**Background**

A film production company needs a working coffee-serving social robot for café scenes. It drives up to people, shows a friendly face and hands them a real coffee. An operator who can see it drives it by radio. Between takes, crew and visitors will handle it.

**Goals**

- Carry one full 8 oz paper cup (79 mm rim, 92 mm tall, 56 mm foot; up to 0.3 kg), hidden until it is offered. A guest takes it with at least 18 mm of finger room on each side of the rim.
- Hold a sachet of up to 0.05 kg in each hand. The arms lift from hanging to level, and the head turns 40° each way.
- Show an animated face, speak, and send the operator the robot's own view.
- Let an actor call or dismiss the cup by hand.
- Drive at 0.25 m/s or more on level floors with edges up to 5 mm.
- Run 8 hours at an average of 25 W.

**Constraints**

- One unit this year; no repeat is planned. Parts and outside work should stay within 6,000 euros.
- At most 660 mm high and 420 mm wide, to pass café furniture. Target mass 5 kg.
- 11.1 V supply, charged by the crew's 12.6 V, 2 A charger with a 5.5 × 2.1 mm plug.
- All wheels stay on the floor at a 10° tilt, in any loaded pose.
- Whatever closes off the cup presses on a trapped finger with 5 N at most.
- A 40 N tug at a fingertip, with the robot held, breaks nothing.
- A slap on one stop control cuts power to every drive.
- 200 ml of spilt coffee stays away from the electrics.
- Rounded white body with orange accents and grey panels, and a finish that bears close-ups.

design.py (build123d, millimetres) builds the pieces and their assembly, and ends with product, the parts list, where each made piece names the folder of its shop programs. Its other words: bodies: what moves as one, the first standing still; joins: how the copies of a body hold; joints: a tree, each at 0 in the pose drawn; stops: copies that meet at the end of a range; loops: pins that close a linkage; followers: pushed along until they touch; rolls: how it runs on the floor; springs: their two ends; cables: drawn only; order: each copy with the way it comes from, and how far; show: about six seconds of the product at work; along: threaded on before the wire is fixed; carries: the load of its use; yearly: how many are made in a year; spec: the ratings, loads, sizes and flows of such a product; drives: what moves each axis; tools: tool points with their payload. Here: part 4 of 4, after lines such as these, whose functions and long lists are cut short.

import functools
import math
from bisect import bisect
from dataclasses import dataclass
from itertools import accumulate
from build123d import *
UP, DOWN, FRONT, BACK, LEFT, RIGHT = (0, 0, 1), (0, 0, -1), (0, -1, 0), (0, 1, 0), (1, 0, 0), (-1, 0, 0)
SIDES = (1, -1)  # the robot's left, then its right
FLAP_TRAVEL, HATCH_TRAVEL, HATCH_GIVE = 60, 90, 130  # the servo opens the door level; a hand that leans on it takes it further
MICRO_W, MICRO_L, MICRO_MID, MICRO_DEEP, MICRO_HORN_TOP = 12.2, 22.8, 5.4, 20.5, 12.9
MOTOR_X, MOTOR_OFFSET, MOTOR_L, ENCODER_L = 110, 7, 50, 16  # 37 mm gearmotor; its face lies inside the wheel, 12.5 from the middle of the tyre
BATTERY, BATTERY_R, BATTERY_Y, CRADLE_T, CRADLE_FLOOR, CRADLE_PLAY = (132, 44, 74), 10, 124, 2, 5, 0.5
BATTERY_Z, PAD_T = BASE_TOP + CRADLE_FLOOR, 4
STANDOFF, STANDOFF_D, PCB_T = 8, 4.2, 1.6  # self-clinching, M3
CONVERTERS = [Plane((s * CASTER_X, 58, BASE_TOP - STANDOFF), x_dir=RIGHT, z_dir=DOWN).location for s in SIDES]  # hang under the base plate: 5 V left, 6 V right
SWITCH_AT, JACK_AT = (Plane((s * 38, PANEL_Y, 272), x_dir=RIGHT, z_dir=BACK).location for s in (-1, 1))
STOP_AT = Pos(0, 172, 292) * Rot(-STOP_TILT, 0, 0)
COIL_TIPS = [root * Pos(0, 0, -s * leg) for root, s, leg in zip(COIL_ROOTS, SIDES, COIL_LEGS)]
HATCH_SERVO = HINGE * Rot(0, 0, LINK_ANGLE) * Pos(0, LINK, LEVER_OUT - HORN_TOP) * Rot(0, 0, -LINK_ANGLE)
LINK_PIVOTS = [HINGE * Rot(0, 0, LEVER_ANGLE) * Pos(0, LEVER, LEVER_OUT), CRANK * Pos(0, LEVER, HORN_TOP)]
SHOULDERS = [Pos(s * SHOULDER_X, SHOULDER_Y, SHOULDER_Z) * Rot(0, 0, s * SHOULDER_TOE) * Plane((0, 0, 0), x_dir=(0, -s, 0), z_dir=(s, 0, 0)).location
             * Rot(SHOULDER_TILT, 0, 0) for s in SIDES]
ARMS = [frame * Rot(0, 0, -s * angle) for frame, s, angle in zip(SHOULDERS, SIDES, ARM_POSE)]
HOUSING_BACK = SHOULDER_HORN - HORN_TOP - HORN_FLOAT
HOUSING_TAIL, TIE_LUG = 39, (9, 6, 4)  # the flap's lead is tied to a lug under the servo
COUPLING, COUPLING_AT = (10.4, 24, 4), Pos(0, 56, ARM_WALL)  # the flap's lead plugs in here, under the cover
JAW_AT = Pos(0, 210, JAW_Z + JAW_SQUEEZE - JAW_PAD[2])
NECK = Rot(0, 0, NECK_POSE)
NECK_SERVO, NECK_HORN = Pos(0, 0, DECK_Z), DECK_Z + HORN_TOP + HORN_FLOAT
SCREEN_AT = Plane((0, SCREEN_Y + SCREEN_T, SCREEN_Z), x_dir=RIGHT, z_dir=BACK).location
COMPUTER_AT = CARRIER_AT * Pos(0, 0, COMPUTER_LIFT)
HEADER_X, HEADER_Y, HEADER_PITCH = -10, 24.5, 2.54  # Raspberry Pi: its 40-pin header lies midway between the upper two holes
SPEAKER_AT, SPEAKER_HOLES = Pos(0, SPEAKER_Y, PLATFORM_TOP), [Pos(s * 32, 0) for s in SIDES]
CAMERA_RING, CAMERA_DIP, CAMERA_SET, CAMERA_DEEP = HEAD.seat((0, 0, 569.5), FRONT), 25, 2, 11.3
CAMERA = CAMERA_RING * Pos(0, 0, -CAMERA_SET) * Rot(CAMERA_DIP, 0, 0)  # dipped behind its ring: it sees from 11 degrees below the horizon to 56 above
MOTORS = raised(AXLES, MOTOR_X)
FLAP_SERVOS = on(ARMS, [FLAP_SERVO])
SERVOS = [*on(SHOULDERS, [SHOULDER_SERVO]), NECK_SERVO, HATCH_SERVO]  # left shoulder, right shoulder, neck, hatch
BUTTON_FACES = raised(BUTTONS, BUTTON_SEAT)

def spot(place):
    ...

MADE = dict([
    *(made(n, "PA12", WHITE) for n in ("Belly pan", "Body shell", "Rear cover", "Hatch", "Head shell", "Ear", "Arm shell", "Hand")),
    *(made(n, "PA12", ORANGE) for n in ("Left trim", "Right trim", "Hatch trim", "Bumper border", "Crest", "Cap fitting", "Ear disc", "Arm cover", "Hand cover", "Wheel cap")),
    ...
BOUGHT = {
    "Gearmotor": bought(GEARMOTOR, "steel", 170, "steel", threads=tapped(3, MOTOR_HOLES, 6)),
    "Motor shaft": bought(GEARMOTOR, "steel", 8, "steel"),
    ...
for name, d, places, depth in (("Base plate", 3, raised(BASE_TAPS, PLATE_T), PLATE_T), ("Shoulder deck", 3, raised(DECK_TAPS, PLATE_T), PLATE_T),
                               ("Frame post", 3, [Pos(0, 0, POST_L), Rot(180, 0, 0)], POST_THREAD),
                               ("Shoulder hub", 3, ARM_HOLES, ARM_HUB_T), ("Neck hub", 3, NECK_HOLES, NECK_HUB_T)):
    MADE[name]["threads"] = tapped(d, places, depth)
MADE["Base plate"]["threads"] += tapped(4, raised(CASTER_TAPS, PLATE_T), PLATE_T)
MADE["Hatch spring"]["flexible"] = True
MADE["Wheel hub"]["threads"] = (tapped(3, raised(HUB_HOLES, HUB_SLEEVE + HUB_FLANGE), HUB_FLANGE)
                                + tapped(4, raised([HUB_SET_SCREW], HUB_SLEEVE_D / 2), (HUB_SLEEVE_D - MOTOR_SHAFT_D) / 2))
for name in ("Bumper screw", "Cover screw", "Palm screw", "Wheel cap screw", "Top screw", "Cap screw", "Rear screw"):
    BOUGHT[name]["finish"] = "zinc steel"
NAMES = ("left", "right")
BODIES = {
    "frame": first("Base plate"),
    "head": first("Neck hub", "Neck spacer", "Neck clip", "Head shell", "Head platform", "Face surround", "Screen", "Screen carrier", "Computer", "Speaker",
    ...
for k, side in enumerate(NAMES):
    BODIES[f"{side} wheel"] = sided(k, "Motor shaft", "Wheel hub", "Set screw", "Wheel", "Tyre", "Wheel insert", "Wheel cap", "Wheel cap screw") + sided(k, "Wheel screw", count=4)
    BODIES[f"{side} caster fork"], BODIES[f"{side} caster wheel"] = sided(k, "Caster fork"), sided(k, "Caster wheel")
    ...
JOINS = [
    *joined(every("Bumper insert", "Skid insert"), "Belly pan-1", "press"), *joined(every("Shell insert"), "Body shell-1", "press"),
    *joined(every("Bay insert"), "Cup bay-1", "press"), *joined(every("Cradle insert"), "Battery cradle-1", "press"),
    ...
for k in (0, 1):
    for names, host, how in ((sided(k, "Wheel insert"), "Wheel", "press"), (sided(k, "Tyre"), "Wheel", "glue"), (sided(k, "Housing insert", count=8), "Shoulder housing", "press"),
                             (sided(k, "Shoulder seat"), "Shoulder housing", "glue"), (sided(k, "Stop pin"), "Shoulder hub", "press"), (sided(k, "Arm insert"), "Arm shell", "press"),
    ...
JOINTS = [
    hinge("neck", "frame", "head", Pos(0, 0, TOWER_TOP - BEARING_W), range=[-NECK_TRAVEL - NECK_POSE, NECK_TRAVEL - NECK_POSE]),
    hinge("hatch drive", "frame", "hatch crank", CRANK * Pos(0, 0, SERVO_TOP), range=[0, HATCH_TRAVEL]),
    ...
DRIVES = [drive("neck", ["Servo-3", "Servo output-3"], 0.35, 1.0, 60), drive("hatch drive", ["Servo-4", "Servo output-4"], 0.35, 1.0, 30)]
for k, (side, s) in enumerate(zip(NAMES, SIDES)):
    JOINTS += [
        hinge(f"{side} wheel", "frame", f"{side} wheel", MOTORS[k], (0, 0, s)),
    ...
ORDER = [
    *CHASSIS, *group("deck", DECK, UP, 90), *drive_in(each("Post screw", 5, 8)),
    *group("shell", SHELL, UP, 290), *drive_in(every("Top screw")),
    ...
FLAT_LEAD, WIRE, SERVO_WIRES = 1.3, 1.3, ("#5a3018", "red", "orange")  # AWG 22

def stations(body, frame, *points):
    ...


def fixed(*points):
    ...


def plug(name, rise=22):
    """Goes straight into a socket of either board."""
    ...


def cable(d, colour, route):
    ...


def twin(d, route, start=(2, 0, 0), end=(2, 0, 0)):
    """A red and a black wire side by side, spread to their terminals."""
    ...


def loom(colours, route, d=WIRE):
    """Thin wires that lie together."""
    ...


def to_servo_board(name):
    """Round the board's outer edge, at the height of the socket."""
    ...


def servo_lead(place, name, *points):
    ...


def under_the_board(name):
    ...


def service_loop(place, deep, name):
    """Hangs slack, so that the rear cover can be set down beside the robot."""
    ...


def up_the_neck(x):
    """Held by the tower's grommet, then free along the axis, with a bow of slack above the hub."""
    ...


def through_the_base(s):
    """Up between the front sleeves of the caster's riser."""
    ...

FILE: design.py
def shoulder_loop(k):
    """Hangs under the shoulder, and reaches the arm at both ends of its travel; its fixed end is tied to the housing's lug."""
    back, lug = -SIDES[k], (0, HOUSING_TAIL + TIE_LUG[1] + 2)
    return (stations(f"{NAMES[k]} arm", ARMS[k], (0, 23, -9.8), (0, 31, -10), (0, 40, -10.5))
            + stations("frame", SHOULDERS[k], (back * 44, 70, -14), (back * 42, 48, -22), (back * 22, 44, -27), (back * 4, 47, -32),
                       (*lug, HOUSING_BACK + 6), (*lug, HOUSING_BACK - 4), (back * 4, 54, -66)))


def header(*pins):
    """Goes straight onto neighbouring pins of the computer's header; pin 1 is at the memory card's end, and the even pins are at the board's edge."""
    x = HEADER_X + HEADER_PITCH * sum((pin - 1) // 2 - 9.5 for pin in pins) / len(pins)
    y = HEADER_Y + HEADER_PITCH * sum(0.5 - pin % 2 for pin in pins) / len(pins)
    return stations("head", IN_HEAD, (x, y, 22), (x, y, 10))


IN_HEAD = NECK * COMPUTER_AT
CONVERTER_IN, CONVERTER_OUT = ([stations("frame", place, (0, s * 24.5, 7), (0, s * 31, 7.5)) for place in CONVERTERS] for s in SIDES)
# Rails: the pack's 11.1 V comes in through the 15 A fuse F1; with every motor stalled it gives 12.9 A.
# Logic, 2.1 A: the 5 A fuse F3 and the main switch feed the controller A1 and the 5 V 4 A converter for computer, screen, camera and speaker.
# Drives, 10.9 A: the 16 A relay K1 feeds the wheels' H-bridges U1 and U2 (2 A each) and, over the shunt R9, the 6 V 15 A converter for the servo board.
# K1's 31 mA coil runs through the main switch, both break contacts of the stop button in series, and Q1. A1 reads the stop and the drive rail:
# after a stop it keeps Q1 off until a chest button is pressed, and then starts the servos one by one.
# Shoulder, neck, hatch (2.5 A at stall) and flap servos (0.7 A), 11.4 A in all, each have their own potentiometer, a shunt, and a resettable fuse
# that trips on a stall (it holds 1.1 A, a flap's 0.3 A). The servo board's controller U1 makes their pulses and limits each one's current.
# It takes its targets from A1 over a three-wire serial lead; A1 drops K1 if U1 falls silent, or reports a current that doesn't come down.
# The wheels' encoders (5 V from A1) share the motors' six-wire leads.
# The chest buttons are inputs of A1; the computer commands A1 over the serial lead, and both its leads unplug at its header.
# The socket for the 12.6 V 2 A charger joins behind F1, through its own 2.6 A 16 V fuse F2. No two sockets of different duty are alike.
# The frame carries no current, and is insulated from both poles.
# Leads wear a braided sleeve where they pass a hub, and are tied to the frame on its fixed side; sleeves, ties and plug housings aren't drawn
CABLES = [
    *twin(3, fixed((52, 109, BATTERY_Z + BATTERY[2]), (52, 109, 185), (55, 112, 225), (55, 109, 260)) + plug("battery", 26), end=(3.6, 0, 0)),
    *twin(1.6, service_loop(SWITCH_AT, 17, "main switch"), (3, 0, 0)),
    *loom(("red", "yellow", "yellow", "black"), service_loop(STOP_AT, 20, "stop")),
    *twin(1.6, service_loop(JACK_AT, 13, "charger"), end=(-1.25, 0, 0)),
    *twin(1.6, CONVERTER_IN[0] + through_the_base(1) + fixed((42, 97, 205), (8, 100, 244)) + plug("logic converter"), end=(4, 0, 0)),
    *twin(2.4, CONVERTER_IN[1] + through_the_base(-1) + fixed((-45, 95, 175), (-5, 103, 200)) + plug("servo converter", 24), end=(-2.5, 0, 0)),
    *twin(3, CONVERTER_OUT[1] + fixed((-64, 19, 78), (-64, 19, 95), (-62, 36, 127), (-58, 78, 148), (-57, 96, 170)) + plug("supply", 22), end=(-2.5, 0, 0)),
    *twin(1.6, CONVERTER_OUT[0] + fixed((64, 20, 77), (62, 18, 94), (45, 24, 160), (8, 38, 250), (-2, 42, 288)) + up_the_neck(-2)
          + stations("head", IN_HEAD, (-28, 14, 34)) + header(4, 6), end=(-HEADER_PITCH / 2, 0, 0)),  # red on 5 V, pin 4; black on ground, pin 6
    *loom(("black", "white", "green"), plug("computer")[::-1] + fixed((-20, 97, 215), (-12, 94, 280), (0, 74, 296), (2.4, 55, 299)) + up_the_neck(2.4)
          + stations("head", IN_HEAD, (-16, 14, 34)) + header(8, 9, 10)),  # TXD, ground and RXD
    *loom(("black", "blue", "white"), plug("servos", 14)[::-1] + fixed((-38, 92, 250), (-50, 92, 274)) + plug("signals", 14)),
    *servo_lead(NECK_SERVO, "neck", (-14, -2, 254), (-45, 20, 238)),
    *servo_lead(HATCH_SERVO, "hatch", (-8, -76, 140), (-26, -48, 138), (-50, -5, 160), (-60, 18, 192)),
    cable(FLAT_LEAD, "black", stations("head", NECK * SCREEN_AT, (62, 17, 7.5), (62, 17, 18), (66, -5, 42), (52, -38, 36), (10, -46, 27))
          + stations("head", IN_HEAD, (-9, -41, 5), (-10.5, -35, 4.5), (-10.5, -29, 4.5))),  # flat HDMI lead
    *loom(("red", "black"), stations("head", NECK * SCREEN_AT, (59, -16, 4.5), (59, -16, 14), (60, -8, 27)) + stations("head", IN_HEAD, (52, 1, 9), (44.5, 1, 9))),  # the screen's USB supply
    cable(2.5, "black", stations("head", IN_HEAD, (44.5, 19, 12), (54, 19, 13), (62, 12, 30), (56, -30, 84)) + stations("head", NECK * SPEAKER_AT, (-46, -4, 23), (-35, 0, 20), (-26, 0, 20))),  # the speaker's USB lead
    cable(0.4, "white", stations("head", IN_HEAD, (2.5, -17, PCB_T), (2.5, -16, 12), (2.5, 10, 24), (1, 60, 16)) + stations("head", NECK * CAMERA, (0, -8, -24), (0, -8, -CAMERA_DEEP - 1))),  # camera ribbon
]
for k, (side, s) in enumerate(zip(NAMES, SIDES)):
    arm, tail, socket = f"{side} arm", -MOTOR_L - ENCODER_L, COUPLING[1] / 2
    CABLES += [
        *loom(("red", "black", "yellow", "green", "blue", "white"), stations("frame", MOTORS[k], (0, MOTOR_OFFSET, tail), (0, MOTOR_OFFSET, tail - 7))
              + fixed((s * 28, -29, 70), (s * 27, -24, 96), (20 + s * 20, 8, 132)) + under_the_board(f"{side} motor")),
        *twin(1.3, stations("frame", BUTTON_FACES[k], (0, 0, -20), (0, 0, -28)) + fixed((s * 50, -50, 331), (s * 50, -16, 327), (s * 46, -6, 300), (s * 26, 4, 225))
              + under_the_board(f"{side} button"), (3, 0, 0), (1, 0, 0)),
        *servo_lead(SERVOS[k], f"{side} shoulder", *([(26, 28, 270), (-25, 36, 260)] if s > 0 else [(-50, 16, 268)])),
        *loom(SERVO_WIRES, stations(arm, FLAP_SERVOS[k], (0, 2, -MICRO_DEEP), (1.5, 2, -MICRO_DEEP - 2.2))
              + stations(arm, ARMS[k], (-43.2, 149, 0), (-40, 141, -1.8), (-28, 127, -1.8), (-12, 121.5, -2), (-3.5, 121, -2), (0, 120, 1), (2, 116, 6), (12, 95, 10), (4, 80, 5))
              + stations(arm, ARMS[k] * COUPLING_AT, (0, socket + 5, 2), (0, socket, 2))),  # the flap servo's own lead
        *loom(SERVO_WIRES, stations(arm, ARMS[k] * COUPLING_AT, (0, -socket, 2), (0, -socket - 5, 2.5))
              + stations(arm, ARMS[k], (0, 29, 9), (0, 20, 7), (0, 17, 0), (0, 18, -6)) + shoulder_loop(k)
              + fixed(*([(20, 20, 222), (-35, 30, 224)] if s > 0 else [])) + to_servo_board(f"{side} flap")),  # its extension
    ]

product = {
    "name": "Coffee-serving social robot",
    "yearly": 1,
    "pieces": {**MADE, **BOUGHT},
    "bodies": BODIES,
    "joins": JOINS,
    "joints": JOINTS,
    "loops": [{"between": ["hatch link", "hatch lever"], "at": spot(LINK_PIVOTS[0] * Pos(0, 0, 2)), "axis": list(LEFT)}],
    "followers": [{"joint": "hatch", "between": ["Hatch-1", "Hatch lever-1"], "toward": -1}],
    "stops": [{"joint": "hatch", "at": HATCH_GIVE, "between": ["Hatch-1", "Cup bay-1"]}],
    "springs": [{"copy": "Hatch spring-1", "from": ["frame", spot(COIL_TIPS[1])], "to": ["hatch", spot(COIL_TIPS[0])]}],
    "drives": DRIVES,
    "tools": [{"on": f"Palm plate-{k + 1}", "at": spot(ARMS[k] * JAW_AT), "payload_kg": 0.05} for k in (0, 1)],
    "rolls": {"along": list(FRONT), "wheels": [[f"{side} {joint}", f"{piece}-{k + 1}"] for joint, piece in (("wheel", "Tyre"), ("caster wheel", "Caster wheel"))
                                               for k, side in enumerate(NAMES)]},
    "carries": [{"on": ["Drip tray-1"], "newtons": 3}],
    "cables": CABLES,
    "order": ORDER,
    "show": [
        {"move": {"roll": 300, "left shoulder": -70, "right shoulder": -60}, "seconds": 1.2},
        {"move": {"neck": 34, "hatch drive": 33, "left shoulder": -10, "right shoulder": 0}, "seconds": 1.1},
        {"move": {"neck": -26, "hatch drive": 72, "left shoulder": 0, "right shoulder": 10}, "seconds": 1.3},
        {"move": {"neck": 4, "hatch drive": HATCH_TRAVEL, "left flap": FLAP_TRAVEL, "right flap": FLAP_TRAVEL}, "seconds": 0.6},
        {"move": {"hatch drive": 75, "left flap": 0, "right flap": 0}, "seconds": 0.5},
        {"move": {"neck": 0, "hatch drive": 0, "right shoulder": 0}, "seconds": 2.5},
    ],
    "spec": {"grams": 5000, "volts": 11.1, "watts": 25, "run_hours": 8},
}
